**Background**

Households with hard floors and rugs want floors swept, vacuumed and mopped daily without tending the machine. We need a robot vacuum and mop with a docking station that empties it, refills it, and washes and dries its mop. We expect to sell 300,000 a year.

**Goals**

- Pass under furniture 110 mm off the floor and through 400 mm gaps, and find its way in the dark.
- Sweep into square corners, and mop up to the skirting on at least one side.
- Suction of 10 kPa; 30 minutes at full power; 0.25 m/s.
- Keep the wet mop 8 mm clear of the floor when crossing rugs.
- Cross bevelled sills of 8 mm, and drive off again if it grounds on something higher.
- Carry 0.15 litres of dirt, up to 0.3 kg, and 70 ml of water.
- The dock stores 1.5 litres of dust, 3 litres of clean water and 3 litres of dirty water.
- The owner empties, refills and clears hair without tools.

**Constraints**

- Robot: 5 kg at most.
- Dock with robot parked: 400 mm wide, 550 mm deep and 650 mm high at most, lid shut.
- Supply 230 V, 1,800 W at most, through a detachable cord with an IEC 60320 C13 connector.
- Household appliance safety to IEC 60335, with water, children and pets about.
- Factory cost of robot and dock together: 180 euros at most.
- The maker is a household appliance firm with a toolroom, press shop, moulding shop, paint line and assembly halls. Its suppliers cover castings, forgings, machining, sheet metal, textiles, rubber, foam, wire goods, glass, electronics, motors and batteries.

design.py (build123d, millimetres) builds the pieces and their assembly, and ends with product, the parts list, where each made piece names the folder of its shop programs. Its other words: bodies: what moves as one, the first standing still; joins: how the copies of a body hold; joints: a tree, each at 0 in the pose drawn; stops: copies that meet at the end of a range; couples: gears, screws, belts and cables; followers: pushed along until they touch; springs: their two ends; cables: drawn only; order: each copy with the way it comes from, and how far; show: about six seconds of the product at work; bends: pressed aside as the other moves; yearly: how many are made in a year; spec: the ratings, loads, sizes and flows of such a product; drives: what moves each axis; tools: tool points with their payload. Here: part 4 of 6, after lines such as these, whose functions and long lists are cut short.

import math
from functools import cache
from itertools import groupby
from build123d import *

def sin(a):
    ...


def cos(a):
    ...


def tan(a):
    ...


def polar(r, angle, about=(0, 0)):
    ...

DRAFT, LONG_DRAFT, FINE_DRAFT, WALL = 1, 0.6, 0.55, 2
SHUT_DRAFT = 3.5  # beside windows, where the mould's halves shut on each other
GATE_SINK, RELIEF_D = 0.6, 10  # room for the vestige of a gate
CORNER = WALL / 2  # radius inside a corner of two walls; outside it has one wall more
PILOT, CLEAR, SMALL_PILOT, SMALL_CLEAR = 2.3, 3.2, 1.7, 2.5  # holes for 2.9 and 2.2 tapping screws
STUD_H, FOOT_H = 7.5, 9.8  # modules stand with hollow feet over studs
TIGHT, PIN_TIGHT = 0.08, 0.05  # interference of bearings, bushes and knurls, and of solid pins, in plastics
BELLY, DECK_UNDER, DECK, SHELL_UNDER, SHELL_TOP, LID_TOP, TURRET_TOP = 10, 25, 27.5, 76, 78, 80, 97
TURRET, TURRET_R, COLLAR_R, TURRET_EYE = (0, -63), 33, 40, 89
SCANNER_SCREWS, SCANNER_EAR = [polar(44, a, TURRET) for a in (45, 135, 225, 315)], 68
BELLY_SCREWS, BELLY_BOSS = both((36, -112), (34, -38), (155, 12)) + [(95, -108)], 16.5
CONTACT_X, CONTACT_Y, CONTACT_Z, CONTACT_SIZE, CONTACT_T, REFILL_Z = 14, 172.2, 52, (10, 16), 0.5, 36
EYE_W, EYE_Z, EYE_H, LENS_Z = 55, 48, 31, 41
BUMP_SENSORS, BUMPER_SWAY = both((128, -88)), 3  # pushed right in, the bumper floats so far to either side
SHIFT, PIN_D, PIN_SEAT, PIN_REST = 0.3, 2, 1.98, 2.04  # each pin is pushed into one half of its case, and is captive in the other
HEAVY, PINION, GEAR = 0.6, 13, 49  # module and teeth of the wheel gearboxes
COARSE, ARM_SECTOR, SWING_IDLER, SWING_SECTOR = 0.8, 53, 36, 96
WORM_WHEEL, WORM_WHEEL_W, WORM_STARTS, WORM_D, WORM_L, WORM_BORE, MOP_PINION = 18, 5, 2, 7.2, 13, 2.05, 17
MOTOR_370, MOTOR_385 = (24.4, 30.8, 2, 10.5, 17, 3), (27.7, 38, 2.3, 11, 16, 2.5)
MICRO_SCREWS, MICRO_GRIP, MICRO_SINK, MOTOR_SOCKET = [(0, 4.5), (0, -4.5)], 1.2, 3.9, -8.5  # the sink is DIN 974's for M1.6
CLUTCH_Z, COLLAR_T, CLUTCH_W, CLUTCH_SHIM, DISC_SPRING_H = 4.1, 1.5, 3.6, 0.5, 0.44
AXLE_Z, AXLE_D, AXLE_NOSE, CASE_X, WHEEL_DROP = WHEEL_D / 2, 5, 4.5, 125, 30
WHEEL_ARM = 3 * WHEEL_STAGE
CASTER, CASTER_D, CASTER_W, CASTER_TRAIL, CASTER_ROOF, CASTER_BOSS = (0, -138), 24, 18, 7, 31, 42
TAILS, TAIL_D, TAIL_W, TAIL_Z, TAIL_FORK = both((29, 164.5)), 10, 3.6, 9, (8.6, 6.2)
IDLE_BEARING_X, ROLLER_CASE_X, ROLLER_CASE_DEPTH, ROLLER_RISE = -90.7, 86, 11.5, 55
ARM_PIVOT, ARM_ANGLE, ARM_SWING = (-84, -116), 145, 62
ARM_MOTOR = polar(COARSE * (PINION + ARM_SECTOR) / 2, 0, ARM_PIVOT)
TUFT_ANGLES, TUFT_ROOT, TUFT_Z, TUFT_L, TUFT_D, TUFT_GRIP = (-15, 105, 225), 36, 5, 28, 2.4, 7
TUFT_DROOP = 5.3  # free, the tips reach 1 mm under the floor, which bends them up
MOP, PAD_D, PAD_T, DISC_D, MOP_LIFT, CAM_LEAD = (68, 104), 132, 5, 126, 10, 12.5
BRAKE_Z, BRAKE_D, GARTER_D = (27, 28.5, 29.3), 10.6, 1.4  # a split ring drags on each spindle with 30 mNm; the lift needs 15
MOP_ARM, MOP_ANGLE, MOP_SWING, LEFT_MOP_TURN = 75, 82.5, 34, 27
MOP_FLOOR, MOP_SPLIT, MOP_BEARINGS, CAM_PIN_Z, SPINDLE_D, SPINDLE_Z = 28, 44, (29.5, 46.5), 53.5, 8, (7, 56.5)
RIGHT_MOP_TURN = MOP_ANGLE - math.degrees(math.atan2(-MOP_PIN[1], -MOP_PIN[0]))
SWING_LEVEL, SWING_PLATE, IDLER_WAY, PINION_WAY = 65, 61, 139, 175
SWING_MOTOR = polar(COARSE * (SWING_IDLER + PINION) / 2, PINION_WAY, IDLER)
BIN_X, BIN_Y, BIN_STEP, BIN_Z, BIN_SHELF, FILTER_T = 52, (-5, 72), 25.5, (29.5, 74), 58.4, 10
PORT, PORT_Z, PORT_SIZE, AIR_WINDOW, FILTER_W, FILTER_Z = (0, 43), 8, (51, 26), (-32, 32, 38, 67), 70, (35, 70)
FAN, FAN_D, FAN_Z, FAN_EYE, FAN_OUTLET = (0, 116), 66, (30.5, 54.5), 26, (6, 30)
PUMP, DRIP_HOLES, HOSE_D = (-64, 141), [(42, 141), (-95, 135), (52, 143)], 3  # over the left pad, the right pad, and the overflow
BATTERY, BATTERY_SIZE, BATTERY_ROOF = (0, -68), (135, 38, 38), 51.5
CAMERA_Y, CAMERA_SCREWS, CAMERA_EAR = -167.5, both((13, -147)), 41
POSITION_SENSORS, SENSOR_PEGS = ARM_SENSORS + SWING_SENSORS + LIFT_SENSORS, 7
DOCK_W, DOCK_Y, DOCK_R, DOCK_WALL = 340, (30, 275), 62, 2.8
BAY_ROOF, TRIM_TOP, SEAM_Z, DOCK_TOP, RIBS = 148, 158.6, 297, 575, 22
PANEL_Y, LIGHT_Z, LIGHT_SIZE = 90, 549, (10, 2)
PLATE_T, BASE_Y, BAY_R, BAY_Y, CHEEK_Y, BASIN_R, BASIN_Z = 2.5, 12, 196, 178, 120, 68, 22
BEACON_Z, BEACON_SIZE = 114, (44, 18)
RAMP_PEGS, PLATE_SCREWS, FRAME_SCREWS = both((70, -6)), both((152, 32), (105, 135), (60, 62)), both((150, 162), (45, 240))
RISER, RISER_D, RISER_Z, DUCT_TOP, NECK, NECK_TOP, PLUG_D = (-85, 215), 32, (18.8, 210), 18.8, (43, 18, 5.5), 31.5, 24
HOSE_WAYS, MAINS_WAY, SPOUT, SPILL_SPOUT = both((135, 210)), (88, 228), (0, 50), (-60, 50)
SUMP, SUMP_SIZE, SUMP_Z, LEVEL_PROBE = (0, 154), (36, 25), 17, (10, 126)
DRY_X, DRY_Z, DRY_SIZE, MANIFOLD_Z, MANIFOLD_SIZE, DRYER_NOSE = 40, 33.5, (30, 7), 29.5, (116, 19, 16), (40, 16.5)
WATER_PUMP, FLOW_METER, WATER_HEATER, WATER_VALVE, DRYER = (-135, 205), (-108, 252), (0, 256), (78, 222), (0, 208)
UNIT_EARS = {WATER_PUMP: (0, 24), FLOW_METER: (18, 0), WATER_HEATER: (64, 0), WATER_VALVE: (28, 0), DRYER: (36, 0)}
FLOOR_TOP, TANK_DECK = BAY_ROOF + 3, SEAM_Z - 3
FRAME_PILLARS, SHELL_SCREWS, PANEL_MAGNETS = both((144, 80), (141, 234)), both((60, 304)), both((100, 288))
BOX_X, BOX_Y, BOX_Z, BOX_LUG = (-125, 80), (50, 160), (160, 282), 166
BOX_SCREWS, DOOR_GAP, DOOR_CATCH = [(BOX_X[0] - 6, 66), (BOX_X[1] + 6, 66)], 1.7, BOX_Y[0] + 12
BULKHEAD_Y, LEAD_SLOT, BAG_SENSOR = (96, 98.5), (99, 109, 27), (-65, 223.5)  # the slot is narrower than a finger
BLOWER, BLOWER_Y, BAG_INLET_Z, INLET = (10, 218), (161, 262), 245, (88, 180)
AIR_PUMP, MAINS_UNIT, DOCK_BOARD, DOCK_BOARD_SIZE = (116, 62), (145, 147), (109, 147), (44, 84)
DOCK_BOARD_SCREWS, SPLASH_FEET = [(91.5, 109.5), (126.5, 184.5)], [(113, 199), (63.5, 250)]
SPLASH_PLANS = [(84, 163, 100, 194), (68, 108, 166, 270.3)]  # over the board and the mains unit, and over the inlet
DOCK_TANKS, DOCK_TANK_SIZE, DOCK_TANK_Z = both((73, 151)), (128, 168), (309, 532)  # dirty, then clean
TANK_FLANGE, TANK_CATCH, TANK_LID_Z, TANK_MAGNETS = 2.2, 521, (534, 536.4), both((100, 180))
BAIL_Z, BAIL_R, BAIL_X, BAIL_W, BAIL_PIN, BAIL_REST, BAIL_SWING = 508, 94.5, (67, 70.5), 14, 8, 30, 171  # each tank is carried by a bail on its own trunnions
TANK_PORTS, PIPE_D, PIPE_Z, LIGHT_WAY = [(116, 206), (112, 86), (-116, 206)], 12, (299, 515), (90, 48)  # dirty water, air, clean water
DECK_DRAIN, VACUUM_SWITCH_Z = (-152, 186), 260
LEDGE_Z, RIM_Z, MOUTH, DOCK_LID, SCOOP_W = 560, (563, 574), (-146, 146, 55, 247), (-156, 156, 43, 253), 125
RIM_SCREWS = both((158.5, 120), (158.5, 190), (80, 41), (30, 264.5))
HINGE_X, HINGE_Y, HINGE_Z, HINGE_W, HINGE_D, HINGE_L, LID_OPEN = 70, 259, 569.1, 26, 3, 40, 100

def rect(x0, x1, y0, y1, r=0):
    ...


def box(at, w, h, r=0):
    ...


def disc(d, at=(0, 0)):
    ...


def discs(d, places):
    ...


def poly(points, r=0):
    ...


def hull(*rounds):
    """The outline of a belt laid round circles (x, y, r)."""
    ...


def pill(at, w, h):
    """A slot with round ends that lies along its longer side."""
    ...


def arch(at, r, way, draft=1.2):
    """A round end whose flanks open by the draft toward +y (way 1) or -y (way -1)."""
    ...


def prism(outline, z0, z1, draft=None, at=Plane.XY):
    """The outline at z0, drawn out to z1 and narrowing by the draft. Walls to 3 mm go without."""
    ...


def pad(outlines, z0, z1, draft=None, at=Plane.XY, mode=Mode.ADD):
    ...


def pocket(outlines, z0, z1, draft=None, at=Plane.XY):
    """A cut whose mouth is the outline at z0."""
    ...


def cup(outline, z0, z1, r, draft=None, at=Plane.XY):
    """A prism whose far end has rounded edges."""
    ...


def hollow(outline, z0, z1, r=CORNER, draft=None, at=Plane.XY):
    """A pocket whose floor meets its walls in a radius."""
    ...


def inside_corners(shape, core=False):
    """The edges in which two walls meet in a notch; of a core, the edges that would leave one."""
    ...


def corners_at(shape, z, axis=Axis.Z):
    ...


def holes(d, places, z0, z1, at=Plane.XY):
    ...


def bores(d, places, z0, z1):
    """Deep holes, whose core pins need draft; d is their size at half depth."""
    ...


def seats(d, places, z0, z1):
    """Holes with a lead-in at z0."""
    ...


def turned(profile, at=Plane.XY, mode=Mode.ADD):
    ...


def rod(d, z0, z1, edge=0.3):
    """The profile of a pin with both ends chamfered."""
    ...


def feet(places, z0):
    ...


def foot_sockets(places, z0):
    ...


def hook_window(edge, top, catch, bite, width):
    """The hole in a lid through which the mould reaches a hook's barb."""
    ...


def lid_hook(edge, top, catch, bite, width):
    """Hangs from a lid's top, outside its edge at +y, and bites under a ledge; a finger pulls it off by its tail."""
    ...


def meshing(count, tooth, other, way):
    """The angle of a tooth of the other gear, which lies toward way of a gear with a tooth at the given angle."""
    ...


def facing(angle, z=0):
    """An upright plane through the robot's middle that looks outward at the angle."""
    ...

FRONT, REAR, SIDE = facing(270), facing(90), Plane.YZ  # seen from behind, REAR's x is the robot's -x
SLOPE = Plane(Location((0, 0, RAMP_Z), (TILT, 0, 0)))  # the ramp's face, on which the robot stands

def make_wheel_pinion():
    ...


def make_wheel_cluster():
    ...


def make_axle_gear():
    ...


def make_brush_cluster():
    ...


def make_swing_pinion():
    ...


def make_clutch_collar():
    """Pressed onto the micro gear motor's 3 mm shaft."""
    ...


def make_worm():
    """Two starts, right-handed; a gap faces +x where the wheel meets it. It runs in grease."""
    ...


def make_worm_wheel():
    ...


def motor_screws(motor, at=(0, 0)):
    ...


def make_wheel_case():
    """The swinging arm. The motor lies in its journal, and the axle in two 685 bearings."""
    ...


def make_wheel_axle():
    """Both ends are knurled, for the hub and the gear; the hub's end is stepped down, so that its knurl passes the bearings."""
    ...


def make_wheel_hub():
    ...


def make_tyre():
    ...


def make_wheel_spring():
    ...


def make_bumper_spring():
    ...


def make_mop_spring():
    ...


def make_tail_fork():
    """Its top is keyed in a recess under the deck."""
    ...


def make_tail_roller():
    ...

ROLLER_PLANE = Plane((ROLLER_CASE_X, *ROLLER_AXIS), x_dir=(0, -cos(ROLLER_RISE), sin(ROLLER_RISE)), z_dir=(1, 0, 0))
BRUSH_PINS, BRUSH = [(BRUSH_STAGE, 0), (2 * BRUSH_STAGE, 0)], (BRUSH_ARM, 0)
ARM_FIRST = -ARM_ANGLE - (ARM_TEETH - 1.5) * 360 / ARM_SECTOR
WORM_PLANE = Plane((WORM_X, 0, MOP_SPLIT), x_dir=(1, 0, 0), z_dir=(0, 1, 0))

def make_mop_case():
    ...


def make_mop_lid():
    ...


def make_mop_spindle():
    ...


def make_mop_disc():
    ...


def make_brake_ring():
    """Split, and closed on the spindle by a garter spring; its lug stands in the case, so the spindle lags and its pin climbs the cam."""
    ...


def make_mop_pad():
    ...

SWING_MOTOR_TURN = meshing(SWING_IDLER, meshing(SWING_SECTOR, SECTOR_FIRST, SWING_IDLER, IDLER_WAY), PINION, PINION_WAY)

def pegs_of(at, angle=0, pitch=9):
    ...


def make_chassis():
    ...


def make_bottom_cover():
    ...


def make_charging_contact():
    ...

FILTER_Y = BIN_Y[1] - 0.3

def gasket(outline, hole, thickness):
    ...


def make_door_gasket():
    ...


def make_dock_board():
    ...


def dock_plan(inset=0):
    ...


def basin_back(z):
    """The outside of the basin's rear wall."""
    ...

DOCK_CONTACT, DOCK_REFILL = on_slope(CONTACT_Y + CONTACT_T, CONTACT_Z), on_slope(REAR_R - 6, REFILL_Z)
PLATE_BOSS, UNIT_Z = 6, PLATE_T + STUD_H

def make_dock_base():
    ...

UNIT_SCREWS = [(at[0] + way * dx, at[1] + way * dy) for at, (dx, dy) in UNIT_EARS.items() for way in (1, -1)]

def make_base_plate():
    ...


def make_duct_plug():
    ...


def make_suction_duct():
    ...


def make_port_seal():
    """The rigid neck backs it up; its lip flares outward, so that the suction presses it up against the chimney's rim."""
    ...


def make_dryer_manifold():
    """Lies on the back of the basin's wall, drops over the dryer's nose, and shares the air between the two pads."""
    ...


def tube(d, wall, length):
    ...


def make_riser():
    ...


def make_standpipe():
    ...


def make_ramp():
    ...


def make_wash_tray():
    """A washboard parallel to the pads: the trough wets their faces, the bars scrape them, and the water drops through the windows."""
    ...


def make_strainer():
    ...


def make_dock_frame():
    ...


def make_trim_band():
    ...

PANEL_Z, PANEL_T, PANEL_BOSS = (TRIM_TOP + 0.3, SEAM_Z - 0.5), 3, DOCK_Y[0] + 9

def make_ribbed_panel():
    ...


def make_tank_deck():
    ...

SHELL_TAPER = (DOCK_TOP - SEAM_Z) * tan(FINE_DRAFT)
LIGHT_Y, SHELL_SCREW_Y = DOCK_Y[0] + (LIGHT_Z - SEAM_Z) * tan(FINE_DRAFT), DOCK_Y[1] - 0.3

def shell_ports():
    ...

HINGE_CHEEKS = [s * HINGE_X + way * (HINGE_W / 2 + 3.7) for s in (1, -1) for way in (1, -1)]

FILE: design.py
def make_upper_shell():
    with BuildPart() as part:
        pad(dock_plan(), SEAM_Z, DOCK_TOP, FINE_DRAFT)
        hollow(dock_plan(3), SEAM_Z, LEDGE_Z, 1.5, FINE_DRAFT)
        hollow(dock_plan(SHELL_TAPER + 1.8), DOCK_TOP, RIM_Z[0], 0.45, FINE_DRAFT)
        pocket([rect(*MOUTH, 34)] + discs(CLEAR, RIM_SCREWS), RIM_Z[0], LEDGE_Z)
        pocket(rect(-7, 7, DOCK_Y[0] + 1.2, DOCK_Y[0] + 5), SEAM_Z, SEAM_Z + GATE_SINK)  # room for the panel's gate
        pad([box((x, HINGE_Y), 4, 2.2) for x in HINGE_CHEEKS], RIM_Z[0], HINGE_Z - HINGE_D / 2 - 0.1)  # hold the hinge pins up
        add([port for ports in shell_ports() for port in ports], mode=Mode.SUBTRACT)
    return part.part


LID_T, TAB_R = 2.5, RIM_Z[1] - HINGE_Z


def lid_plan(grow=0, behind=0):
    x0, x1, y0, y1 = DOCK_LID
    return rect(x0 - grow, x1 + grow, y0 - grow, y1 + grow + behind, 49 + grow)


def rim_skin():
    return prism(dock_plan(SHELL_TAPER + 2.35), *RIM_Z, FINE_DRAFT)


def hinge_grooves():
    """Seats of the hinge pins, open to the side for the ram."""
    seat = arch((HINGE_Y, HINGE_Z), HINGE_D / 2 + 0.1, -1, SHUT_DRAFT)
    return [prism(seat, s * (HINGE_X - HINGE_L / 2 - 0.3), s * DOCK_W, 0, SIDE) for s in (1, -1)]


def make_top_rim():
    """The grey band round the lid, with the step on which the lid lies."""
    (z0, z1), step = RIM_Z, DOCK_TOP - LID_T
    stop = (TAB_R - TAB_R * cos(LID_OPEN)) / sin(LID_OPEN)
    with BuildPart() as part:
        add(rim_skin())
        pocket(dock_plan(SHELL_TAPER + 4.1), z0, z1 - 3.2)
        pad(rect(MOUTH[0] - WALL, MOUTH[1] + WALL, MOUTH[2] - WALL, MOUTH[3] + WALL, 36), z1 - 3.2, z0)
        pad(rect(-SCOOP_W / 2 - WALL, SCOOP_W / 2 + WALL, DOCK_Y[0] + 5.6, MOUTH[2] - 1), z1 - 3.2, z0)
        fillet(inside_corners(part.part), CORNER)
        hollow(rect(-SCOOP_W / 2, SCOOP_W / 2, DOCK_Y[0] + 6.9, MOUTH[2] - WALL, 4), z1, z0 + WALL)  # for the fingers, under the lid's edge
        pocket(lid_plan(0.8, 0.8), z1, step)
        pocket(rect(*MOUTH, 34), step, z0)
        pad(discs(6.2, RIM_SCREWS), z1 - 3.2, z0)
        holes(PILOT, RIM_SCREWS, z0, z1 - 3.4)
        pad([box((x, HINGE_Y), 6, 11) for x in HINGE_CHEEKS], z1 - 3.2, z0 + 2)
        for x in (HINGE_X, -HINGE_X):
            pocket(rect(x - HINGE_W / 2 - 0.5, x + HINGE_W / 2 + 0.5, MOUTH[3] - 1, HINGE_Y + stop), z1, z0, 0)
        add(hinge_grooves(), mode=Mode.SUBTRACT)
    return part.part


def lid_bores():
    return [prism(disc(HINGE_D - PIN_TIGHT, (HINGE_Y, HINGE_Z)), s * (HINGE_X - HINGE_W / 2), s * 240, 0, SIDE) for s in (1, -1)]


def lid_knuckles():
    """The mould parts on the hinge's axis here."""
    return [prism(box((x, HINGE_Y + 4), HINGE_W + 6, 12), DOCK_TOP - LID_T, HINGE_Z, SHUT_DRAFT) for x in (HINGE_X, -HINGE_X)]


def make_dock_lid():
    under = DOCK_TOP - LID_T
    with BuildPart() as part:
        pad(lid_plan(), under, DOCK_TOP - 0.8)
        pad(lid_plan(), DOCK_TOP - 0.8, DOCK_TOP, 45)
        pad(rect(MOUTH[0] + 1, MOUTH[1] - 1, MOUTH[2] + 1, MOUTH[3] - 12, 33), under, under - 5)  # stiffening ring
        pocket(rect(MOUTH[0] + 2.6, MOUTH[1] - 2.6, MOUTH[2] + 2.6, MOUTH[3] - 13.6, 31.4), under - 5, under)
        for x in (HINGE_X, -HINGE_X):
            pad([disc(2 * TAB_R, (HINGE_Y, HINGE_Z)), rect(MOUTH[3] + 1, HINGE_Y, HINGE_Z, RIM_Z[1])], x - HINGE_W / 2, x + HINGE_W / 2, 0, SIDE)
            pad([rect(x + dx - 1, x + dx + 1, MOUTH[3] - 13, DOCK_LID[3] - 1) for dx in (-10, 0, 10)], under, under - 5)
        add(lid_bores(), mode=Mode.SUBTRACT)
    return part.part


def dock_tank_plan(inset=0, at=(0, 0)):
    w, h = DOCK_TANK_SIZE
    return box(at, w - 2 * inset, h - 2 * inset, 32 - inset)


def tank_slides(at):
    """Side cores, which form the bail's trunnions and rests under the flange."""
    plan = rect(at[1] - 28, at[1] + 10, BAIL_Z - 10, DOCK_TANK_Z[1] - 3)
    return [prism(plan, at[0] + way * (DOCK_TANK_SIZE[0] / 2 - 1.5), at[0] + way * 120, 0, SIDE) for way in (1, -1)]


def dock_tank(at, ports, magnet):
    """Stands on a rim that is deeper than its pipes; the lid hooks under three ribs at each end."""
    (z0, z1), (w, h), t = DOCK_TANK_Z, DOCK_TANK_SIZE, 2.6
    rest = polar(BAIL_W / 2 + 2.05, 270 - BAIL_REST, polar(20, 180 - BAIL_REST, (at[1], BAIL_Z)))
    pad(dock_tank_plan(0, at), z1, z0, LONG_DRAFT)
    pad(dock_tank_plan(-TANK_FLANGE, at), z1, z1 - 3)
    pad([box((at[0] + x, at[1] + way * h / 2), 2, 2 * TANK_FLANGE) for x in (-10, 0, 10) for way in (1, -1)], z1 - 3, TANK_CATCH, FINE_DRAFT)
    for way in (1, -1):
        side, (inner, outer), r = Plane((*at, BAIL_Z), z_dir=(way, 0, 0)), BAIL_X, BAIL_PIN / 2
        turned([(0, w / 2 - 1), (6.6, w / 2 - 1), (6.5, inner - 0.4), (r, inner - 0.4), (r - 0.05, outer - 0.5), (r - 1, outer + 0.4), (2, outer + 0.4), (1.9, w / 2 + 0.5), (0, w / 2 + 0.5)], side)
        pad(disc(4.2, rest), at[0] + way * (w / 2 - 1), at[0] + way * outer, DRAFT, SIDE)
    pocket(dock_tank_plan(t, at), z1, z0 + t, LONG_DRAFT)
    pad(dock_tank_plan(2.8, at), z0, SEAM_Z)
    pocket(dock_tank_plan(4.6, at), SEAM_Z, z0)
    pad([disc(6, at), box(at, w - 8, 2), disc(9.4, magnet)], z0, SEAM_Z)
    pocket(disc(5, magnet), SEAM_Z, z0)
    seats(6 - TIGHT, [magnet], SEAM_Z, SEAM_Z + 3.2)  # the magnet by which the dock knows that the tank is in
    pad(discs(PIPE_D + 4.4, ports), z0 + t, z0 + 12)
    bores(PIPE_D + 0.04, ports, z0 + 12, z0)


def make_dirty_tank():
    with BuildPart() as part:
        dock_tank(DOCK_TANKS[0], TANK_PORTS[:2], TANK_MAGNETS[0])
    return part.part


def make_clean_tank():
    (x, y), top = DOCK_TANKS[1], DOCK_TANK_Z[1]
    with BuildPart() as part:
        dock_tank((x, y), TANK_PORTS[2:], TANK_MAGNETS[1])
        pocket(box((x, y + DOCK_TANK_SIZE[1] / 2), 4, 8), top, top - 1.8)  # lets air in past the gasket
    return part.part


def tank_hooks(shape):
    return [Rot(0, 0, a) * shape(DOCK_TANK_SIZE[1] / 2 + TANK_FLANGE, TANK_LID_Z[1], TANK_CATCH - 0.03, 1.2, 26) for a in (0, 180)]


def make_dock_tank_lid():
    """Its two hooks only squeeze the gasket: the bail carries the water."""
    (under, top), (w, h) = TANK_LID_Z, DOCK_TANK_SIZE
    with BuildPart() as part:
        pad(dock_tank_plan(-TANK_FLANGE), under, top)
        add(tank_hooks(lid_hook))
        add(tank_hooks(hook_window), mode=Mode.SUBTRACT)
        pad(dock_tank_plan(2.9), under, under - 8, LONG_DRAFT)
        pocket(dock_tank_plan(4.7), under - 8, under)
        pad([box((0, 0), 1.6, h - 8)] + [box((0, y), w - 8, 1.6) for y in (-30, 30)], under, under - 7)
    return part.part


def make_tank_gasket():
    return gasket(dock_tank_plan(-1.8), dock_tank_plan(3.1), 3)


def bail_eyes():
    return [prism(disc(BAIL_PIN + 0.4), way * (BAIL_X[0] - 1), way * 120, 0, SIDE) for way in (1, -1)]


def make_tank_handle():
    """A bail, sprung over the tank's trunnions. It leans forward on two rests, and folds back flat to let the lid off."""
    (inner, outer), half, bar = BAIL_X, BAIL_W / 2, 10
    with BuildPart() as part:
        pad(rect(-outer, outer, -60, BAIL_R + bar, 40), 0, half, FINE_DRAFT)
        pocket(rect(-inner, inner, -100, BAIL_R, 30), half, 0, FINE_DRAFT)
        add((prism(rect(2 - outer, outer - 2, 0, BAIL_R + bar - 2, 38), half, 1.5) - prism(rect(-inner - 2, inner + 2, -100, BAIL_R + 2, 32), 1.5, half)) & prism(box((0, BAIL_R), 112, 40), half, 1.5), mode=Mode.SUBTRACT)
        mirror(about=Plane.XY)
        pad(hull((0, 0, half + 0.1), (200, 0, half + 0.1)), -80, 80, 0, SIDE, Mode.INTERSECT)
        add(bail_eyes(), mode=Mode.SUBTRACT)
    return part.part


def box_plan(inset=0):
    """The bag box is drawn along the room's y; its own x is the room's -x."""
    return rect(-BOX_X[1] + inset, -BOX_X[0] - inset, BOX_Z[0] + inset, BOX_Z[1] - inset, 12 - inset)


def box_lugs():
    return [prism(box((-x + math.copysign(0.5, x), BOX_LUG + 1.2), 13, 2.4), BOX_Y[0], y + 6, FINE_DRAFT, REAR) for x, y in BOX_SCREWS]


def lug_slots():
    """Open to the front, for the box's two screws."""
    reach = prism(box((0, BOX_LUG + 1.2), 300, 9), BOX_Y[0], BOX_Y[0] + 24, SHUT_DRAFT, REAR)
    return [prism(arch(at, CLEAR / 2, -1, SHUT_DRAFT), BOX_LUG - 5, BOX_LUG + 7, 0) & reach for at in BOX_SCREWS]


BOX_SIDES = ((BOX_X[0], -1), (BOX_X[1], 1))


def beside_box(near, far, height):
    """An outline on each side of the box, so far out from its wall."""
    return [rect(*sorted(-x - way * d for d in (near, far)), (sum(BOX_Z) - height) / 2, (sum(BOX_Z) + height) / 2) for x, way in BOX_SIDES]


def make_bag_box():
    (y0, y1), t = BOX_Y, 2.5
    blower, inlet, sensor = (-BLOWER[0], BLOWER[1]), (-RISER[0], BAG_INLET_Z), (-BAG_SENSOR[0], BAG_SENSOR[1])
    with BuildPart() as part:
        add(cup(box_plan(), y0, y1, 1.5 * t, LONG_DRAFT, REAR))
        add(box_lugs())
        pad(beside_box(-1, 6.4, 20), y0, DOOR_CATCH, FINE_DRAFT, REAR)  # eyes for the door's hooks
        pocket(beside_box(0.4, 4.2, 15.2), y0, DOOR_CATCH, FINE_DRAFT, REAR)
        hollow(box_plan(t), y0, y1 - t, t / 2, LONG_DRAFT, REAR)
        add(lug_slots(), mode=Mode.SUBTRACT)
        pad([disc(68.6, blower), disc(RISER_D + 0.2, inlet)], y1, y1 + 12, None, REAR)
        pad(disc(RISER_D, inlet), y1 - t, y1 - 14, None, REAR)
        fillet(corners_at(part.part, y1, Axis.Y) + corners_at(part.part, y1 - t, Axis.Y), 0.9)
        hollow(disc(64.1, blower), y1 + 12, y1, 0.9, FINE_DRAFT, REAR)
        pocket(disc(RISER_D - 4, inlet), y1 + 12, y1 - 14, FINE_DRAFT, REAR)
        pocket([pill((blower[0] + x, blower[1]), 5, 2 * math.sqrt(24**2 - x**2)) for x in (-16, -8, 0, 8, 16)], y1, y1 - t, None, REAR)
        holes(2.1, pegs_of(sensor, 0, SENSOR_PEGS), y1, y1 - t, REAR)
        holes(3, [sensor], y1, y1 - t, REAR)
    return part.part


def make_bulkhead():
    """Closes the frame round the bag box, so that no finger reaches a mains part with the front panel off."""
    (y0, y1), low, high = BULKHEAD_Y, FLOOR_TOP + 0.2, TANK_DECK - 0.3
    half = lambda z: DOCK_W / 2 - DOCK_WALL - 0.5 - (SEAM_Z - z) * tan(FINE_DRAFT)
    with BuildPart() as part:
        pad(poly([(-half(low), low), (half(low), low), (half(high), high), (-half(high), high)], 1.5), y0, y1, None, REAR)
        pocket([box_plan((y0 - BOX_Y[0]) * tan(LONG_DRAFT) - 0.05), rect(-LEAD_SLOT[1], -LEAD_SLOT[0], low - 5, FLOOR_TOP + LEAD_SLOT[2], 3)], y0, y1, None, REAR)  # the slot passes the low-voltage leads
    return part.part


DOOR_Y, DOOR_BARB = BOX_Y[0] - DOOR_GAP, DOOR_CATCH + 0.7


def door_hook_skins():
    return [prism(o, DOOR_Y, DOOR_BARB, SHUT_DRAFT, REAR) for o in beside_box(2.2, 10, 14)]


def make_bag_door():
    face, z = DOOR_Y, sum(BOX_Z) / 2
    with BuildPart() as part:
        pad([box_plan(-1)] + beside_box(0, 3.75, 14), face, face - 2.5, None, REAR)
        pad(box_plan(2.8), face, face + 9, FINE_DRAFT, REAR)
        hollow(box_plan(4.6), face + 9, face, 0.9, None, REAR)
        pad([box((x - sum(BOX_X) / 2, z), 1.7, BOX_Z[1] - BOX_Z[0] - 7.4) for x in range(-68, 69, 34)], face, face + 8.5, FINE_DRAFT, REAR)
        pad(box((-sum(BOX_X) / 2, z), 70, 2.4), face - 2.5, face - 13, 1, REAR)
        for x, way in BOX_SIDES:
            hook = [(1.9, face), (3.75, face), (3.9, DOOR_BARB - 0.9), (4.8, DOOR_BARB), (3.4, DOOR_BARB + 3), (2.2, DOOR_BARB + 3)]
            add(prism(poly([(x + way * d, y) for d, y in hook]), z - 8, z + 8, 0) & prism(box((0, z), 300, 14), face, DOOR_BARB + 4, SHUT_DRAFT, REAR))
    return part.part


def make_blower_mount():
    return tube(64, 4, 11)


def make_pump_sleeve():
    return tube(36, 4.5, 12)


def splash_body(inset):
    board, inlet = (prism(rect(x0 + inset, x1 - inset, y0 + inset, y1 - inset, 5 - inset), FLOOR_TOP, 222 - inset, LONG_DRAFT) for x0, x1, y0, y1 in SPLASH_PLANS)
    body = (board + inlet).solid()
    body = body.fillet(CORNER + inset, inside_corners(body))
    return body.fillet(CORNER + WALL - inset, body.faces().sort_by(Axis.Z)[-1].edges())


def splash_ways():
    """The leads leave low, so that drips fall off them; the last opening takes the mains inlet."""
    ways = [(rect(122, 148, 188, 198), 16), (rect(64, 74, 208, 222), 16), (rect(LEAD_SLOT[0] - 1, LEAD_SLOT[1] + 1, BULKHEAD_Y[0], BULKHEAD_Y[0] + 10), LEAD_SLOT[2])]
    ways.append((box((INLET[0], SPLASH_PLANS[1][3]), 35, 16), INLET[1] + 17 - FLOOR_TOP))
    return [prism(outline, FLOOR_TOP, FLOOR_TOP + height, SHUT_DRAFT) for outline, height in ways]


def make_splash_cover():
    with BuildPart() as part:
        add(splash_body(0))
        feet(SPLASH_FEET, FLOOR_TOP)
        add(splash_body(WALL), mode=Mode.SUBTRACT)
        foot_sockets(SPLASH_FEET, FLOOR_TOP)
        add(splash_ways(), mode=Mode.SUBTRACT)
    return part.part


# ---------------------------------------------------------------- standard parts
def screw(d, length, head, height, point):
    """A cross-recessed pan head screw."""
    r, tip = d / 2, (0.1 * d if point else 0.39 * d)
    with BuildPart() as part:
        turned([(0, -length), (tip, -length), (r, -length + (0.8 if point else 0.12) * d), (r, 0), (head / 2, 0), (head / 2, 0.55 * height), (0.32 * head, height), (0, height)])
        pocket([box((0, 0), 0.55 * head, 0.14 * head), box((0, 0), 0.14 * head, 0.55 * head)], height, 0.4 * height, 0)
    return part.part


def tapping(d, length):
    return screw(d, length, round(1.9 * d, 1), round(0.83 * d, 1), True)


def machine_screw(d, length):
    return screw(d, length, *{1.6: (3.2, 1.3), 2.5: (5, 2.1), 3: (5.6, 2.4)}[d], False)


def round_part(profile):
    with BuildPart() as part:
        turned(profile)
    return part.part


def dowel(d, length):
    return round_part(rod(d, 0, length, d / 10))


def sleeve(bore, outside, length):
    return round_part([(bore / 2, 0), (outside / 2, 0), (outside / 2, length), (bore / 2, length)])


def bearing(bore, race, outside):
    """Inner and outer ring of a ball bearing 5 wide."""
    return sleeve(bore, race, 5), sleeve(race + 0.1, outside, 5)


def disc_spring():
    """As it sits; free, it stands 0.55 high."""
    return round_part([(1.6, DISC_SPRING_H - 0.3), (4, 0), (4, 0.3), (1.6, DISC_SPRING_H)])


def garter_spring():
    with BuildPart() as part:
        Torus((BRAKE_D + GARTER_D) / 2 - 0.03, GARTER_D / 2)
    return part.part


def lip_seal():
    r = SPINDLE_D / 2
    return round_part([(r + 0.2, 0), (7, 0), (7, 3), (5.9, 3), (5.9, 1.1), (r + 1.1, 1.1), (r + 1.1, 2.8), (r + 0.2, 2.8), (r - 0.3, 2), (r + 0.2, 1.1)])


def e_clip():
    with BuildPart() as part:
        pad(disc(7), 0, 0.6)
        pocket([disc(3.2), rect(0, 4, -1.35, 1.35)], 0, 0.6)
    return part.part

# ---------------------------------------------------------------- bought units
def motor_can(motor, encoder=False):
    d, length, shaft = motor[:3]
    with BuildPart() as part:
        turned([(0, -length), (d / 2 - 0.5, -length), (d / 2, 0.5 - length), (d / 2, -0.5), (d / 2 - 0.5, 0), (1.6 * shaft, 0), (1.6 * shaft, 1.5), (0, 1.5)])
        pad(box((MOTOR_SOCKET, 0), 4, 6), -length, -length - 2.4)
        pad(disc(12 if encoder else 7), -length, -length - (5 if encoder else 2), 0)
        pocket(box((0, d / 2), 3, 2.4), -length + 4, -length, 0)  # the end cap's notch
        holes(shaft + 0.06, [(0, 0)], 2, 2 - length)
        holes(motor[5], motor_screws(motor), 0, -4)
    return part.part


def motor_rotor(motor):
    return round_part(rod(motor[2], 2.05 - motor[1], motor[3], 0.2))


def micro_motor():
    with BuildPart() as part:
        pad(box((0, 0), 10, 12, 0.5), 0, -9, 0)
        pad((disc(12) & box((0, 0), 10, 14)).face(), -9, -24, 0)
        pad(disc(4), 0, 0.7)
        holes(3.06, [(0, 0)], 1, -6)
        holes(1.6, MICRO_SCREWS, 0, -2.6)
    return part.part


def micro_shaft():
    with BuildPart() as part:
        turned(rod(3, -5.95, 12, 0.2))
        pocket(rect(1, 2, -2, 2), 2, 12, 0)
    return part.part


def fan_housing():
    z0, z1 = FAN_Z
    with BuildPart() as part:
        pad(disc(FAN_D), z0, z1, 0)
        pad(rect(*FAN_OUTLET, 0, 46), z0 + 4.5, z1 - 2, 0)
        pocket(disc(FAN_D - 3), z0 + 8, z1 - 1.5, 0)
        pocket(rect(FAN_OUTLET[0] + 1.5, FAN_OUTLET[1] - 1.5, 0, 47), z0 + 8, z1 - 3.5, 0)
        holes(FAN_EYE, [(0, 0)], z1 - 2, z1)
        holes(4.06, [(0, 0)], z0 + 1, z0 + 8)
    return part.part


def fan_impeller():
    z = FAN_Z[0]
    with BuildPart() as part:
        turned([(0, z + 1.05), (2, z + 1.05), (2, z + 9), (27, z + 9), (27, z + 10), (6, z + 11), (3, z + 16), (0, z + 17)])
        pad([poly([polar(10, a), polar(26.5, a + 38), polar(26.5, a + 41), polar(10, a + 8)]) for a in range(0, 360, 40)], z + 9.5, z + 20, 0)
    return part.part


def scanner_base():
    ears = [(x - TURRET[0], y - TURRET[1]) for x, y in SCANNER_SCREWS]
    with BuildPart() as part:
        pad([disc(62), hull((0, 22, 12), (0, 41, 12.5))], 62.5, 70, 0)
        pad(disc(24.4, (0, 41)), 62.5, 52, 0)
        pad([hull((x / 2, y / 2, 4), (x, y, 4)) for x, y in ears], SCANNER_EAR - 2, SCANNER_EAR)
        holes(CLEAR, ears, 60, 70)
        holes(30.1, [(0, 0)], 70, 64)
    return part.part


def scanner_head():
    with BuildPart() as part:
        turned([(0, 64.05), (15, 64.05), (15, 70.6), (29.5, 70.6), (29.5, 92.5), (28.5, 93.5), (0, 93.5)])
        holes(8, [(-7, 85), (8, 85)], 24, 31, facing(305))
    return part.part


def camera_module():
    with BuildPart() as part:
        for width, face in ((EYE_W - 2 * BUMPER_SWAY - 1.5, 0), (EYE_W - 2, 4)):  # its face is stepped, to let the bumper sway
            pad(box((0, EYE_Z + 0.3), width, EYE_H - 2.6, 2), -CAMERA_Y - face, -CAMERA_Y - 15, 0, FRONT)
        pad(box((0, EYE_Z - 1), EYE_W + 8, EYE_H + 6, 2), -CAMERA_Y - 5, -CAMERA_Y - 6, 0, FRONT)  # a mask behind the window's opening
        pocket(rect(-13, 13, DECK, EYE_Z - 14), -CAMERA_Y - 4, -CAMERA_Y - 7, 0, FRONT)  # clears the caster's well
        pad([hull((x, y, 3.6), (x, y - 7, 3.6)) for x, y in CAMERA_SCREWS], CAMERA_EAR, CAMERA_EAR + 2)
        holes(CLEAR, CAMERA_SCREWS, CAMERA_EAR, CAMERA_EAR + 2)
        holes(9.4, [(0, LENS_Z)], -CAMERA_Y, -CAMERA_Y - 2, FRONT)
    return part.part


def camera_lens():
    return round_part([(0, 0), (4.7, 0), (4.7, 1.8), (2.2, 1.4), (1.8, 1.8), (0, 2)])


def pegged(outline, height, pitch, cut=None):
    """A sensor's case, standing on two pegs."""
    with BuildPart() as part:
        pad(outline, 0, height, 0)
        pad(discs(2, pegs_of((0, 0), 0, pitch)), 0, -2.3)
        if cut:
            pocket(cut[0], height, height - cut[1], 0)
    return part.part


def drop_switch():
    with BuildPart() as part:
        add(pegged(box((0, 0), 13, 6), 6.5, 9))
        holes(2.5, [(0, 0)], 0, 5.3)
    return part.part


def dosing_pump():
    with BuildPart() as part:
        turned(rod(22, 0, 24, 0.6))
        pad(discs(3, [polar(6, a) for a in (0, 120, 240)]), 24, 27)
    return part.part


def battery():
    length, width, height = BATTERY_SIZE
    with BuildPart() as part:
        pad(box((0, height / 2), width, height, 9), -length / 2, length / 2, 0, SIDE)
    return part.part


def make_battery_pad():
    with BuildPart() as part:
        pad(box((0, 0), 110, 20, 2), 0, 2)
    return part.part


def dust_filter():
    """Its soft frame is a little larger than the bin's window."""
    with BuildPart() as part:
        pad(rect(-FILTER_W / 2 - 0.04, FILTER_W / 2 + 0.04, *FILTER_Z, 3), FILTER_Y - FILTER_T, FILTER_Y, 0, REAR)
        pocket([poly([(x - 1.9, FILTER_Y - FILTER_T), (x + 1.9, FILTER_Y - FILTER_T), (x, FILTER_Y - 2)]) for x in range(-28, 29, 4)], FILTER_Z[0] + 3, FILTER_Z[1] - 3, 0)
    return part.part


def tuft():
    with BuildPart() as part:
        pad(disc(TUFT_D), -TUFT_GRIP, 0, 0)
        with BuildSketch():
            Circle(TUFT_D / 2)
        with BuildSketch(Plane((0, -TUFT_DROOP, TUFT_L))):
            Ellipse(5.2, 0.7)
        loft()
        pocket([poly([(0.3 * x, 9), (x - 0.2, TUFT_L + 1), (x + 0.2, TUFT_L + 1)]) for x in (-3, -1, 1, 3)], -6, 6, 0, Plane.XZ)
    return part.part


def fitting(d, ahead, behind, flange=0.7):
    """A nozzle that is pressed through a wall up to its flange, with a nipple behind."""
    r = d / 2
    nose = [(r - 0.5, flange), (2.2, flange + ahead), (1.2, flange + ahead)]
    return round_part([(1.2, -behind), (2, -behind), (2, -5), (r - 0.4, -5), (r, -4.6), (r, 0), (r + 1.2, 0), (r + 1.2, flange), *nose])


def refill_valve():
    """A funnel leads the dock's probe into its bore; its hose goes into a socket on top."""
    with BuildPart() as part:
        turned([(0, -16), (3.6, -16), (4, -15.6), (4, -5), (6, -3.4), (6, 0), (7.2, 0), (7.2, 0.7), (5.6, 0.7), (2.5, -2.4), (2.5, -10), (1.2, -10), (1.2, -14.5), (0, -14.5)])
        holes(HOSE_D, [(0, -12.5)], 0, -5, Plane.XZ)
    return part.part


def refill_probe():
    """Its soft ball seals in the valve's bore, 3 mm short of home as well as 2 mm past it."""
    reach = bay_wall(DOCK_REFILL[1]) - DOCK_REFILL[0]
    shank = [(1.1, -9), (2, -9), (2, -5), (3.6, -5), (4, -4.6), (4, 0), (5.2, 0), (5.2, 0.7), (3.3, 0.7)]
    return round_part([*shank, (1.9, reach - 5), (1.9, reach - 1.8), (2.7, reach - 0.5), (2.7, reach + 0.5), (1.5, reach + 2), (1.1, reach + 2)])


def bay_wall(z):
    return BAY_Y + 1.1 - (BAY_ROOF - z + 6) * tan(FINE_DRAFT)


def charging_pin():
    reach = bay_wall(DOCK_CONTACT[1]) - DOCK_CONTACT[0]
    return round_part([(0, -11.5), (1, -11.5), (1, -9.5), (2.7, -9.5), (2.7, -4), (3, -3.2), (3, 0), (4.2, 0), (4.2, 3), (2.2, 3), (2.2, reach - 1.4), (1.4, reach - 0.3), (0, reach)])


def make_beacon_window():
    w, h = BEACON_SIZE
    with BuildPart() as part:
        pad(box((0, 0), w + 1.6, h + 1.6, 4.8), 0, 1.5)
        pad(box((0, 0), w, h, 4), 0, -3)
        pocket(box((0, 0), w - 3, h - 3, 2.5), -3, 0)
    return part.part


def slab(outline, height):
    with BuildPart() as part:
        pad(outline, 0, height, 0)
    return part.part


def status_light():
    with BuildPart() as part:
        pad(pill((0, 0), *LIGHT_SIZE), 0, -3.2, 0)
        pad(box((0, 0), 16, 8, 1), -3.2, -6.2)
    return part.part


DRAIN_END = (SUMP[0] + 18, SUMP[1], 8)


def drain_elbow():
    with BuildPart() as part:
        with BuildLine() as way:
            FilletPolyline((*SUMP, SUMP_Z), (*SUMP, DRAIN_END[2]), DRAIN_END, radius=5)
        with BuildSketch(Plane((*SUMP, SUMP_Z))):
            Circle(4)
            Circle(3, mode=Mode.SUBTRACT)
        sweep(path=way.line)
    return part.part


def level_probe():
    """Its two electrodes end 1.5 below the basin's lowest edge."""
    with BuildPart() as part:
        turned([(0, -7), (6, -7), (6, -DOCK_WALL), (4, -DOCK_WALL), (4, 0), (0, 0)])
        pad(discs(1.5, pegs_of((0, 0), 0, 4.5)), 0, 4, 0)
    return part.part


def vacuum_switch():
    with BuildPart() as part:
        pad(box((0, 0), 22, 2 * (BULKHEAD_Y[0] - TANK_PORTS[1][1]), 3), -7, 7, 0)
        pad(disc(5), -12, 12, 0)
    return part.part


def bag_elbow():
    top, y0 = RISER_Z[1], BOX_Y[1] + 1
    with BuildPart() as part:
        with BuildLine(Plane.YZ.offset(RISER[0])) as way:
            FilletPolyline((y0, BAG_INLET_Z), (RISER[1], BAG_INLET_Z), (RISER[1], top - 12), radius=28)
        with BuildSketch(Plane((RISER[0], y0, BAG_INLET_Z), z_dir=(0, 1, 0))):
            Circle(RISER_D / 2 + 2.5)
            Circle(RISER_D / 2 - 0.5, mode=Mode.SUBTRACT)
        sweep(path=way.line)
    return part.part


def eared(at, *bodies):
    """A unit on a foot with two screw ears; each body is an outline, the ends of its run, and its plane."""
    ears = [tuple(way * v for v in UNIT_EARS[at]) for way in (1, -1)]
    with BuildPart() as part:
        pad(hull(*[(*ear, 5) for ear in ears]), 0, 2.2)
        for outline, a, b, plane in bodies:
            pad(outline, a, b, 0, plane)
        holes(CLEAR, ears, 0, 2.2)
    return part.part


def water_pump():
    return eared(WATER_PUMP, (disc(28), 2, 44, Plane.XY), (box((0, 0), 34, 34, 6), 44, 72, Plane.XY), (discs(5, [(0, -8), (0, 8)]), 72, 79, Plane.XY))


def flow_meter():
    return eared(FLOW_METER, (disc(24), 2, 20, Plane.XY), (discs(5, [(-6, 0), (6, 0)]), 20, 27, Plane.XY))


def water_heater():
    return eared(WATER_HEATER, (disc(24, (0, 13)), -52, 52, SIDE), (discs(5, [(-40, 0), (40, 0)]), 20, 32, Plane.XY), (box((0, 0), 22, 14, 3), 20, 31, Plane.XY))


def water_valve():
    return eared(WATER_VALVE, (box((0, 0), 44, 22, 2), 2, 34, Plane.XY), (discs(5, [(-15, 0), (0, 0), (15, 0)]), 34, 41, Plane.XY))


def dryer():
    _, h, depth = MANIFOLD_SIZE
    nose = box((0, MANIFOLD_Z - UNIT_Z + (DRYER_NOSE[1] - h) / 2), *DRYER_NOSE)
    return eared(DRYER, (box((0, 0), 60, 30, 3), 2, 32, Plane.XY), (nose, basin_back(MANIFOLD_Z) + depth - 1.4 - DRYER[1], 0, REAR), (disc(60, (0, 34)), 14, 33, REAR))


def blower():
    length = BLOWER_Y[1] - BLOWER_Y[0]
    return round_part([(0, 8), (20, 8), (20, 0), (28.6, 0), (28.6, 12.5), (48, 14), (52, 18), (52, 44), (40, 48), (38, length - 16), (28.6, length - 12), (28.6, length), (0, length)])


def dust_bag():
    """Its card collar is folded forward over its top into a handle, by which it is pushed on and pulled off."""
    inlet, top = (-RISER[0], BAG_INLET_Z), BOX_Z[1] - 5
    with BuildPart() as part:
        pad(box_plan(5), BOX_Y[0] + 8, BOX_Y[1] - 9, 0, REAR)
        pad(rect(inlet[0] - 25, inlet[0] + 25, inlet[1] - 25, top), BOX_Y[1] - 9, BOX_Y[1] - 6, 0, REAR)
        pad(box((inlet[0], top), 50, 2), BOX_Y[0] + 7.2, BOX_Y[1] - 6, 0, REAR)
        pad(rect(inlet[0] - 25, inlet[0] + 25, top - 25, top), BOX_Y[0] + 7.2, BOX_Y[0] + 8.2, 0, REAR)
        pocket(box_plan(6), BOX_Y[0] + 9, BOX_Y[1] - 10, 0, REAR)
        holes(RISER_D - 1.2, [inlet], BOX_Y[1] - 14, BOX_Y[1], REAR)
    return part.part


def mains_unit():
    with BuildPart() as part:
        pad(box((0, 0), 10, 84, 2), 0, 2.2)
        pad(box((0, 0), 24, 66, 1), 0, 52, 0)
        holes(CLEAR, pegs_of((0, 0), 90, 76), 0, 2.2)
    return part.part


def mains_inlet():
    with BuildPart() as part:
        pad(box((0, 0), 31, 35, 2), 0, 2)
        pad(box((0, 0), 27.2, 31.2, 2), 0, -24, 0)
        pad(poly([(-14.2, -3.05), (14.2, -3.05), (13.4, -9), (-13.4, -9)]), -4, 4, 0, Plane.XZ)  # its two catches
        pocket(poly([(-12, -6), (12, -6), (12, 6), (8, 11), (-8, 11), (-12, 6)]), 2, -14, 0)
        pad([box(at, 2, 4) for at in ((-7, 1), (7, 1), (0, 5))], -14, -2, 0)
    return part.part


def air_pump():
    with BuildPart() as part:
        turned(rod(28, 0, 60, 0.8))
        pad(disc(5), 60, 67, 0)
    return part.part


def tank_seal():
    """Buttons into the deck; its funnel takes a tank's pipe from above, and a hose goes on below."""
    r = PIPE_D / 2 - 0.6
    return round_part([(r, 7.5), (r + 2.6, 11), (9, 11), (9, 2), (11, 2), (11, 0), (9, 0), (9, -3), (9.6, -3), (9.6, -4), (3.5, -11), (3.5, -17), (2.2, -17), (2.2, -8), (r, -2)])


def float_valve():
    """Shuts the air pipe when the tank is full."""
    r = PIPE_D / 2 + 0.02
    with BuildPart() as part:
        turned([(r, -25), (12, -25), (12, 5), (0, 5), (0, 2), (r - 1.5, 2), (r - 1.5, 0), (r, 0)])
        holes(2.6, [(0, 2)], -13, 13, SIDE)
    return part.part


def countersunk(d, length):
    with BuildPart() as part:
        turned([(0, -length), (0.1, -length), (d / 2, 1.2 * d - length), (d / 2, -d / 2), (d, 0), (0, 0)])
        pocket([box((0, 0), d, 0.8), box((0, 0), 0.8, d)], 0, -1.2, 0)
    return part.part


def tank_valve():
    return round_part([(2, 0), (PIPE_D / 2 - 0.5, 0), (PIPE_D / 2, 0.5), (PIPE_D / 2, 22), (8, 22), (8, 26), (2, 26)])


# ---------------------------------------------------------------- places
ROBOT, DOWN = SLOPE.location, Rot(180, 0, 0)
ARMS = [ROBOT * Plane((s * CASE_X, -WHEEL_ARM, AXLE_Z), x_dir=(0, 1, 0), z_dir=(s, 0, 0)).location for s in (1, -1)]
AXLES = [arm * Pos(WHEEL_ARM, 0) for arm in ARMS]
FORK = ROBOT * Pos(*CASTER) * Rot(0, 0, 180)
CASTER_AXLE = FORK * SIDE.location * Pos(CASTER_TRAIL, CASTER_D / 2)
GEARBOX = ROBOT * ROLLER_PLANE.location
ROLLER = GEARBOX * Pos(0, 0, -ROLLER_CASE_X)  # its z is the robot's x
ARM = ROBOT * Pos(*ARM_PIVOT) * Rot(0, 0, ARM_ANGLE)
HUB = ARM * Pos(*BRUSH)
ARM_FACE, SWING_FACE = ROBOT * Pos(*ARM_MOTOR, DECK) * DOWN, ROBOT * Pos(*SWING_MOTOR, SWING_PLATE)
ARM_SHAFT = ROBOT * Pos(*ARM_MOTOR, DECK) * Rot(0, 0, meshing(ARM_SECTOR, ARM_FIRST + ARM_ANGLE, PINION, 0)) * DOWN
MOPS = [ROBOT * Pos(s * MOP[0], MOP[1]) * Rot(0, 0, turn) for s, turn in ((1, LEFT_MOP_TURN), (-1, RIGHT_MOP_TURN))]
SPINDLES = [mop * Rot(0, 0, meshing(MOP_PINION, 0, GEAR, 90)) for mop in MOPS]
WORMS = [mop * WORM_PLANE.location for mop in MOPS]
SWING_SHAFT = SWING_FACE * Rot(0, 0, SWING_MOTOR_TURN)
CLUTCHES = [at * Pos(0, 0, CLUTCH_Z) for at in (ARM_SHAFT, SWING_SHAFT)]
BAILS = [Pos(*at, BAIL_Z) * Rot(180 - BAIL_REST, 0, 0) for at in DOCK_TANKS]
TAIL_AXLES = [ROBOT * Pos(*at, TAIL_Z) * SIDE.location for at in TAILS]
OUTWARD, FORWARD = REAR.location, Rot(90, 0, 0)


def spread(frame, places, z, turn=Location()):
    return [frame * Pos(*at, z) * turn for at in places]


def on_wall(x, z):
    return Pos(x, bay_wall(z), z) * FORWARD


if __name__ == "__main__":
    body_screw, short_screw, small_screw, slim_screw = tapping(2.9, 9.5), tapping(2.9, 8), tapping(2.2, 6.5), tapping(2.2, 9.5)
    motor_screw, micro_screw = machine_screw(3, 5), machine_screw(1.6, 3)
    small_inner, small_outer = bearing(5, 6.9, 11)
    large_inner, large_outer = bearing(12, 14.9, 21)
    can, rotor, micro, shaft = motor_can(MOTOR_370), motor_rotor(MOTOR_370), micro_motor(), micro_shaft()
    magnet, washer, pin = round_part(rod(6, 0, 3, 0.2)), sleeve(2.7, 8, 0.8), {n: dowel(PIN_D, n) for n in (8, 14, 18, 22)}
    wheel_case, wheel_pinion, wheel_cluster, axle_gear = make_wheel_case(), make_wheel_pinion(), make_wheel_cluster(), make_axle_gear()
    wheel_axle, wheel_hub, tyre, wheel_spring = make_wheel_axle(), make_wheel_hub(), make_tyre(), make_wheel_spring()
    brush_cluster, swing_pinion, bristles = make_brush_cluster(), make_swing_pinion(), tuft()
    mop_case, mop_lid, worm, worm_wheel = make_mop_case(), make_mop_lid(), make_worm(), make_worm_wheel()
    mop_spindle, mop_disc, mop_pad = make_mop_spindle(), make_mop_disc(), make_mop_pad()
    bumper_spring, contact, blower_mount = make_bumper_spring(), make_charging_contact(), make_blower_mount()
    dock_tank_lid, tank_gasket, tank_handle, standpipe = make_dock_tank_lid(), make_tank_gasket(), make_tank_handle(), make_standpipe()
    cliff_sensor = pegged(box((0, 0), 18, 8, 1), DECK_UNDER - BELLY - WALL - 0.2, 13, (discs(4, [(-3.5, 0), (3.5, 0)]), 2))
    bump_sensor = pegged(box((0, 0), 15, 8, 0.5), 13, 7, (box((0, 0), 9, 9), 8))
    position_sensor = pegged(box((0, 0), 10, 4, 0.5), 8, SENSOR_PEGS)
    collar, mop_spring, lifted = make_clutch_collar(), make_mop_spring(), DECK + FOOT_H
    tail_fork, tail_roller, brake_ring = make_tail_fork(), make_tail_roller(), make_brake_ring()

    assembly = Compound(children=[
        Location() * make_base_plate(),  # Base plate-1
        Location() * make_suction_duct(),  # Suction duct-1
        Pos(*RISER) * make_duct_plug(),  # Duct plug-1
        Location() * make_port_seal(),  # Port seal-1
        Pos(*RISER, RISER_Z[0]) * make_riser(),  # Riser-1
        Pos(*WATER_PUMP, UNIT_Z) * water_pump(),  # Water pump-1
        Pos(*FLOW_METER, UNIT_Z) * flow_meter(),  # Flow meter-1
        Pos(*WATER_HEATER, UNIT_Z) * water_heater(),  # Water heater-1
        Pos(*WATER_VALVE, UNIT_Z) * water_valve(),  # Water valve-1
        Pos(*DRYER, UNIT_Z) * dryer(),  # Dryer-1
        *[at * body_screw for at in spread(Location(), UNIT_SCREWS, UNIT_Z + 2.2)],  # Unit screw
        Location() * make_dock_base(),  # Dock base-1
        *[at * body_screw for at in spread(Location(), PLATE_SCREWS, PLATE_BOSS - 2.3, DOWN)],  # Plate screw
        Location() * make_ramp(),  # Ramp-1
        ROBOT * make_wash_tray(),  # Wash tray-1
        Pos(*SUMP, SUMP_Z) * make_strainer(),  # Strainer-1
        Location() * drain_elbow(),  # Drain elbow-1
        Pos(*LEVEL_PROBE, BASIN_Z) * level_probe(),  # Level probe-1
        Pos(0, basin_back(MANIFOLD_Z), MANIFOLD_Z) * Rot(-DRAFT, 0, 0) * OUTWARD * make_dryer_manifold(),  # Dryer manifold-1
        on_wall(*SPOUT) * fitting(6, 1, 9),  # Wash spout-1
        on_wall(*SPILL_SPOUT) * fitting(6, 1, 9),  # Spill spout-1
        on_wall(0, DOCK_REFILL[1]) * refill_probe(),  # Refill nozzle-1
        *[on_wall(x, DOCK_CONTACT[1]) * charging_pin() for x in (CONTACT_X, -CONTACT_X)],  # Charging pin
        on_wall(0, BEACON_Z) * Pos(0, 0, 0.05) * make_beacon_window(),  # Beacon window-1
        on_wall(0, BEACON_Z) * Pos(0, 0, -2.95) * DOWN * slab(box((0, 0), 43, 17, 3.5), 4),  # Beacon-1
        Location() * make_dock_frame(),  # Dock frame-1
        *[at * body_screw for at in spread(Location(), FRAME_SCREWS, FLOOR_TOP)],  # Frame screw
        Location() * make_trim_band(),  # Trim band-1
        Pos(INLET[0], DOCK_Y[1] - (SEAM_Z - INLET[1] - 18) * tan(FINE_DRAFT), INLET[1]) * OUTWARD * mains_inlet(),  # Mains inlet-1
        Pos(*MAINS_UNIT, FLOOR_TOP + STUD_H) * mains_unit(),  # Mains unit-1
        Pos(0, 0, FLOOR_TOP + STUD_H) * make_dock_board(),  # Dock board-1
        *[at * body_screw for at in spread(Location(), pegs_of(MAINS_UNIT, 90, 76), FLOOR_TOP + STUD_H + 2.2)],  # Mains unit screw
        *[at * short_screw for at in spread(Location(), DOCK_BOARD_SCREWS, FLOOR_TOP + STUD_H + 1.6)],  # Dock board screw
        Location() * make_splash_cover(),  # Splash cover-1
        *[at * body_screw for at in spread(Location(), SPLASH_FEET, FLOOR_TOP + FOOT_H)],  # Splash cover screw
        Pos(*AIR_PUMP, FLOOR_TOP) * make_pump_sleeve(),  # Pump sleeve-1
        Pos(*AIR_PUMP, FLOOR_TOP + 1) * air_pump(),  # Air pump-1
        Location() * make_bag_box(),  # Bag box-1
        Location() * make_bulkhead(),  # Bulkhead-1
        Pos(*TANK_PORTS[1], VACUUM_SWITCH_Z) * vacuum_switch(),  # Vacuum switch-1
        Pos(BAG_SENSOR[0], BOX_Y[1], BAG_SENSOR[1]) * OUTWARD * position_sensor,  # Bag sensor-1
        *[Pos(BLOWER[0], y, BLOWER[1]) * OUTWARD * blower_mount for y in (BLOWER_Y[0], BLOWER_Y[1] - 11)],  # Blower mount
        Pos(BLOWER[0], BLOWER_Y[0], BLOWER[1]) * OUTWARD * blower(),  # Blower-1
        Location() * bag_elbow(),  # Bag elbow-1
        *[at * body_screw for at in spread(Location(), BOX_SCREWS, BOX_LUG + 2.35)],  # Box screw
        Location() * dust_bag(),  # Dust bag-1
        Location() * make_bag_door(),  # Bag door-1
        Pos(sum(BOX_X) / 2, DOOR_Y, sum(BOX_Z) / 2) * OUTWARD * make_door_gasket(),  # Door gasket-1
        Location() * make_tank_deck(),  # Tank deck-1
        *[at * body_screw for at in spread(Location(), FRAME_PILLARS, SEAM_Z)],  # Deck screw
        *[at * tank_seal() for at in spread(Location(), TANK_PORTS, SEAM_Z)],  # Tank seal
        *[at * slab(box((0, 0), 12, 7, 0.5), 3) for at in spread(Location(), TANK_MAGNETS, TANK_DECK, DOWN)],  # Tank sensor
        *[at * magnet for at in spread(OUTWARD, PANEL_MAGNETS, PANEL_BOSS + 0.1)],  # Deck magnet
        Location() * make_ribbed_panel(),  # Ribbed panel-1
        *[at * magnet for at in spread(OUTWARD, PANEL_MAGNETS, PANEL_BOSS - 3)],  # Panel magnet
        Location() * make_dirty_tank(),  # Dirty tank-1
        Location() * make_clean_tank(),  # Clean tank-1
        *[at * magnet for at in spread(Location(), TANK_MAGNETS, SEAM_Z + 0.2)],  # Tank magnet
        *[Pos(*at) * dock_tank_lid for at in DOCK_TANKS],  # Dock tank lid
        *[Pos(*at, TANK_LID_Z[0]) * DOWN * tank_gasket for at in DOCK_TANKS],  # Tank gasket
        *[at * tank_handle for at in BAILS],  # Tank handle
        *[at * standpipe for at in spread(Location(), TANK_PORTS[:2], PIPE_Z[0])],  # Standpipe
        Pos(*TANK_PORTS[1], PIPE_Z[1]) * float_valve(),  # Float valve-1
        Pos(*TANK_PORTS[2], PIPE_Z[0]) * tank_valve(),  # Tank valve-1
        Location() * make_upper_shell(),  # Upper shell-1
        *[at * countersunk(3, 10) for at in spread(OUTWARD, SHELL_SCREWS, SHELL_SCREW_Y)],  # Shell screw
        Pos(0, LIGHT_Y, LIGHT_Z) * FORWARD * status_light(),  # Status light-1
        Location() * make_top_rim(),  # Top rim-1

        *[at * body_screw for at in spread(Location(), RIM_SCREWS, LEDGE_Z, DOWN)],  # Rim screw
        Location() * make_dock_lid(),  # Dock lid-1
        *[Pos(x - HINGE_L / 2, HINGE_Y, HINGE_Z) * SIDE.location * dowel(HINGE_D, HINGE_L) for x in (HINGE_X, -HINGE_X)],  # Hinge pin

        ROBOT * make_chassis(),  # Chassis-1
        ROBOT * make_bottom_cover(),  # Bottom cover-1
        *[at * body_screw for at in spread(ROBOT, BELLY_SCREWS, BELLY_BOSS - 2.3, DOWN)],  # Bottom screw
